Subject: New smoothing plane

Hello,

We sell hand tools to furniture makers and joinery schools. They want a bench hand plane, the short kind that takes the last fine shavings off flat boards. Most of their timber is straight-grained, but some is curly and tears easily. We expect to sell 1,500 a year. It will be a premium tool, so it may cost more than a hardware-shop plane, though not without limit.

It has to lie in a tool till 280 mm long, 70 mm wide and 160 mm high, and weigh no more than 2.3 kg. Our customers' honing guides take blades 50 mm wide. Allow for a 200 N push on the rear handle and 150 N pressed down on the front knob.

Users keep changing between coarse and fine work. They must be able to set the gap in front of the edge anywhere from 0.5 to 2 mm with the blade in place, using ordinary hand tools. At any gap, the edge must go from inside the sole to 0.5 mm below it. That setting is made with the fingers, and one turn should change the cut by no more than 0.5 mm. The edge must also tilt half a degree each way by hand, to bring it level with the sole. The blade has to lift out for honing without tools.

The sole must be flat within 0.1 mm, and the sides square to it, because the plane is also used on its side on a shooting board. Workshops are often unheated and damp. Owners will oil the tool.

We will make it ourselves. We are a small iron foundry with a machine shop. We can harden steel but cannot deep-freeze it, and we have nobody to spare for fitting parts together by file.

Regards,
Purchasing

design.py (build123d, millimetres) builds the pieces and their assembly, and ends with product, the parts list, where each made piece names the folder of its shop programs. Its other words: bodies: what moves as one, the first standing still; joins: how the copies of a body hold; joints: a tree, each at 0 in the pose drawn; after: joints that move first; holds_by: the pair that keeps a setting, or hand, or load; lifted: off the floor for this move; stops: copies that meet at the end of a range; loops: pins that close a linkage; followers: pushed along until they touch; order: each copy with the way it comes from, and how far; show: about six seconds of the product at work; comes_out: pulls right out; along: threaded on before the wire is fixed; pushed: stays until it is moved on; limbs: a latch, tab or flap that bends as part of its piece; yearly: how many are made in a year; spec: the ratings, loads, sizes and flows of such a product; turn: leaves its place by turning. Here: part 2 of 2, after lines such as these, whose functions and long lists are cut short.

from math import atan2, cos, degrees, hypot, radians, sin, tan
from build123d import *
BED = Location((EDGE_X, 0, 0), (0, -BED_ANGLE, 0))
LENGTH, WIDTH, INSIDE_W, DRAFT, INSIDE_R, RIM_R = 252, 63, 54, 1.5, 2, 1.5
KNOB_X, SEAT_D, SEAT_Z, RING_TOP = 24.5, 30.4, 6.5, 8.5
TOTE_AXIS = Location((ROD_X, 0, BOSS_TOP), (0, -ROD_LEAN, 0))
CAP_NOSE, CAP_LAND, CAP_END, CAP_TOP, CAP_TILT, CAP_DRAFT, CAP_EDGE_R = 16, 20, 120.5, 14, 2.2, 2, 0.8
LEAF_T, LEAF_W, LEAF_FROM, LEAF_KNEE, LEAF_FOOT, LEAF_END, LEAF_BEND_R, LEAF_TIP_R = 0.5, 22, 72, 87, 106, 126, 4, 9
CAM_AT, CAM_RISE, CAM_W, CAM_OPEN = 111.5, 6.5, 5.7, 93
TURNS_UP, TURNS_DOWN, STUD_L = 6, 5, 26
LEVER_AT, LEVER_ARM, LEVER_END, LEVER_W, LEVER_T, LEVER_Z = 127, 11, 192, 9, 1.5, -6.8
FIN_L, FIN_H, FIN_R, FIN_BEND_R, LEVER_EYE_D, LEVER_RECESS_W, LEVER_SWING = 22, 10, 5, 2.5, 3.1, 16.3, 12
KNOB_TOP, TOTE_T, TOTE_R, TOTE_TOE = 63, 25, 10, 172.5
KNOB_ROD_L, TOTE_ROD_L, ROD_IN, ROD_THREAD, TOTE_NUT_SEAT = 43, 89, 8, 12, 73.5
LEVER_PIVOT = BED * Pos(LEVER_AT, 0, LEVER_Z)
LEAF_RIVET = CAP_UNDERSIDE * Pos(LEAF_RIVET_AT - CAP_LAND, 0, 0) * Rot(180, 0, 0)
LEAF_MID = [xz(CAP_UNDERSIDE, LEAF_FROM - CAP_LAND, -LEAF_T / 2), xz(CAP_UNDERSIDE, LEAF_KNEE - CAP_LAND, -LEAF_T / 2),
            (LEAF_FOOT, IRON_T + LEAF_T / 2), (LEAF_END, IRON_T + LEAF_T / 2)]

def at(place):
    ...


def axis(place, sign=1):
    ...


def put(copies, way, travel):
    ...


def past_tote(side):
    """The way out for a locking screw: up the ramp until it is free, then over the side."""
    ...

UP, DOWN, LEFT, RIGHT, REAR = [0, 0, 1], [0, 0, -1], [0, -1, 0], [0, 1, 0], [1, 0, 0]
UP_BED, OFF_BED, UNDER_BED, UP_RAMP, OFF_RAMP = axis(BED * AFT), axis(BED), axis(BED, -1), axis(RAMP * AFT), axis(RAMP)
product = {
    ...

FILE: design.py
    "limbs": [{"name": "leaf", "of": "Leaf spring-1", "box": [[LEAF_KNEE, -LEAF_W, 0], [LEAF_END + 1, LEAF_W, CAP_TOP]],
               "at": at(BED * Pos(LEAF_KNEE, 0, LEAF_MID[1][1])), "axis": LEFT, "range": [-1, 6.5]}],
    "loops": [{"between": ["blade", "lever"], "type": "slot", "at": at(LEVER_PIVOT * Pos(-LEVER_ARM, 0, 0)), "axis": OFF_BED, "along": UP_BED}],

    "order": [
        {"group": "lever", "steps": [{"put": ["Lateral lever-1"]}, put(["Lateral disc-1"], OFF_BED, 10)]},
        {"group": "frog", "steps": [
            {"put": ["Frog-1"]}, put(["@lever"], OFF_BED, 15), put(["Lever rivet-1"], OFF_BED, 15),
            put(["Frog tab-1"], UP_RAMP, 30), put(["Tab screw-1"], UP_RAMP, 30),
            put(["Yoke-1"], UNDER_BED, 25), put(["Pivot pin-1"], LEFT, 40),
            put(["Depth wheel-1"], DOWN, 30), put(["Depth stud-1"], REAR, 50)]},
        {"group": "irons", "steps": [{"put": ["Cap iron-1"]}, put(["Blade-1"], UNDER_BED, 10), put(["Cap iron screw-1"], UNDER_BED, 15)]},
        {"group": "cap", "steps": [
            {"put": ["Lever cap-1"]}, put(["Cam lever-1"], UP_BED, 25), put(["Pivot pin-2"], RIGHT, 30),
            put(["Leaf spring-1"], UNDER_BED, 10), put(["Spring rivet-1"], axis(BED * LEAF_RIVET), 10)]},
        {"put": ["Body-1"]}, put(["Frog screw-1"], UP_RAMP, 25),
        put(["Knob rod-1"], UP, 20), put(["Knob-1"], UP, 60), put(["Barrel nut-1"], UP, 25),
        put(["Tote-1"], UP, 30), put(["Tote rod-1"], axis(TOTE_AXIS), 110), put(["Barrel nut-2"], axis(TOTE_AXIS), 25),
        put(["@frog"], OFF_RAMP, 120),
        put(["Draw pin-1", "Draw pin-2"], OFF_RAMP, 50),
        {"put": ["Locking screw-1"], "path": past_tote(-1)}, {"put": ["Locking screw-2"], "path": past_tote(1)},
        {**put(["@irons"], UP, 80), "turn": {"at": at(BED), "axis": LEFT, "angle": 6}},
        put(["@cap"], UP, 70), put(["Lever cap screw-1"], OFF_BED, 35),
    ],
    "show": [{"move": {"cam": CAM_OPEN}, "seconds": 0.8}, {"move": {"cam": 0}, "seconds": 0.8},
             {"move": {"depth": 360 * TURNS_UP}, "seconds": 1.2}, {"move": {"depth": -360 * TURNS_DOWN}, "seconds": 1.4},
             {"move": {"depth": 0}, "seconds": 0.6}, {"move": {"lateral": LEVER_SWING}, "seconds": 0.4},
             {"move": {"lateral": -LEVER_SWING}, "seconds": 0.6}, {"move": {"lateral": 0}, "seconds": 0.4}],
    "spec": {"size": [None, WIDTH, None], "grams": 2000,
             "work": [{"drive": "depth", "by": "finger", "out": "blade.slide", "travel": 2.5, "newtons": 200},
                      {"drive": "mouth", "by": "hand", "out": "frog", "travel": 2, "newtons": 50}],
             "loads": [{"on": "Tote-1", "newtons": 200, "way": [-1, 0, 0], "at": at(TOTE_AXIS * Pos(0, 0, TOTE_ROD_L / 2))},
                       {"on": "Knob-1", "newtons": 150, "way": DOWN, "at": [KNOB_X, 0, KNOB_TOP]},
                       {"joint": "cam", "newtons": 50}, {"joint": "lateral", "newtons": 50},
                       {"joint": "depth", "newton_metres": 1}, {"joint": "mouth", "newton_metres": 1}]},
}
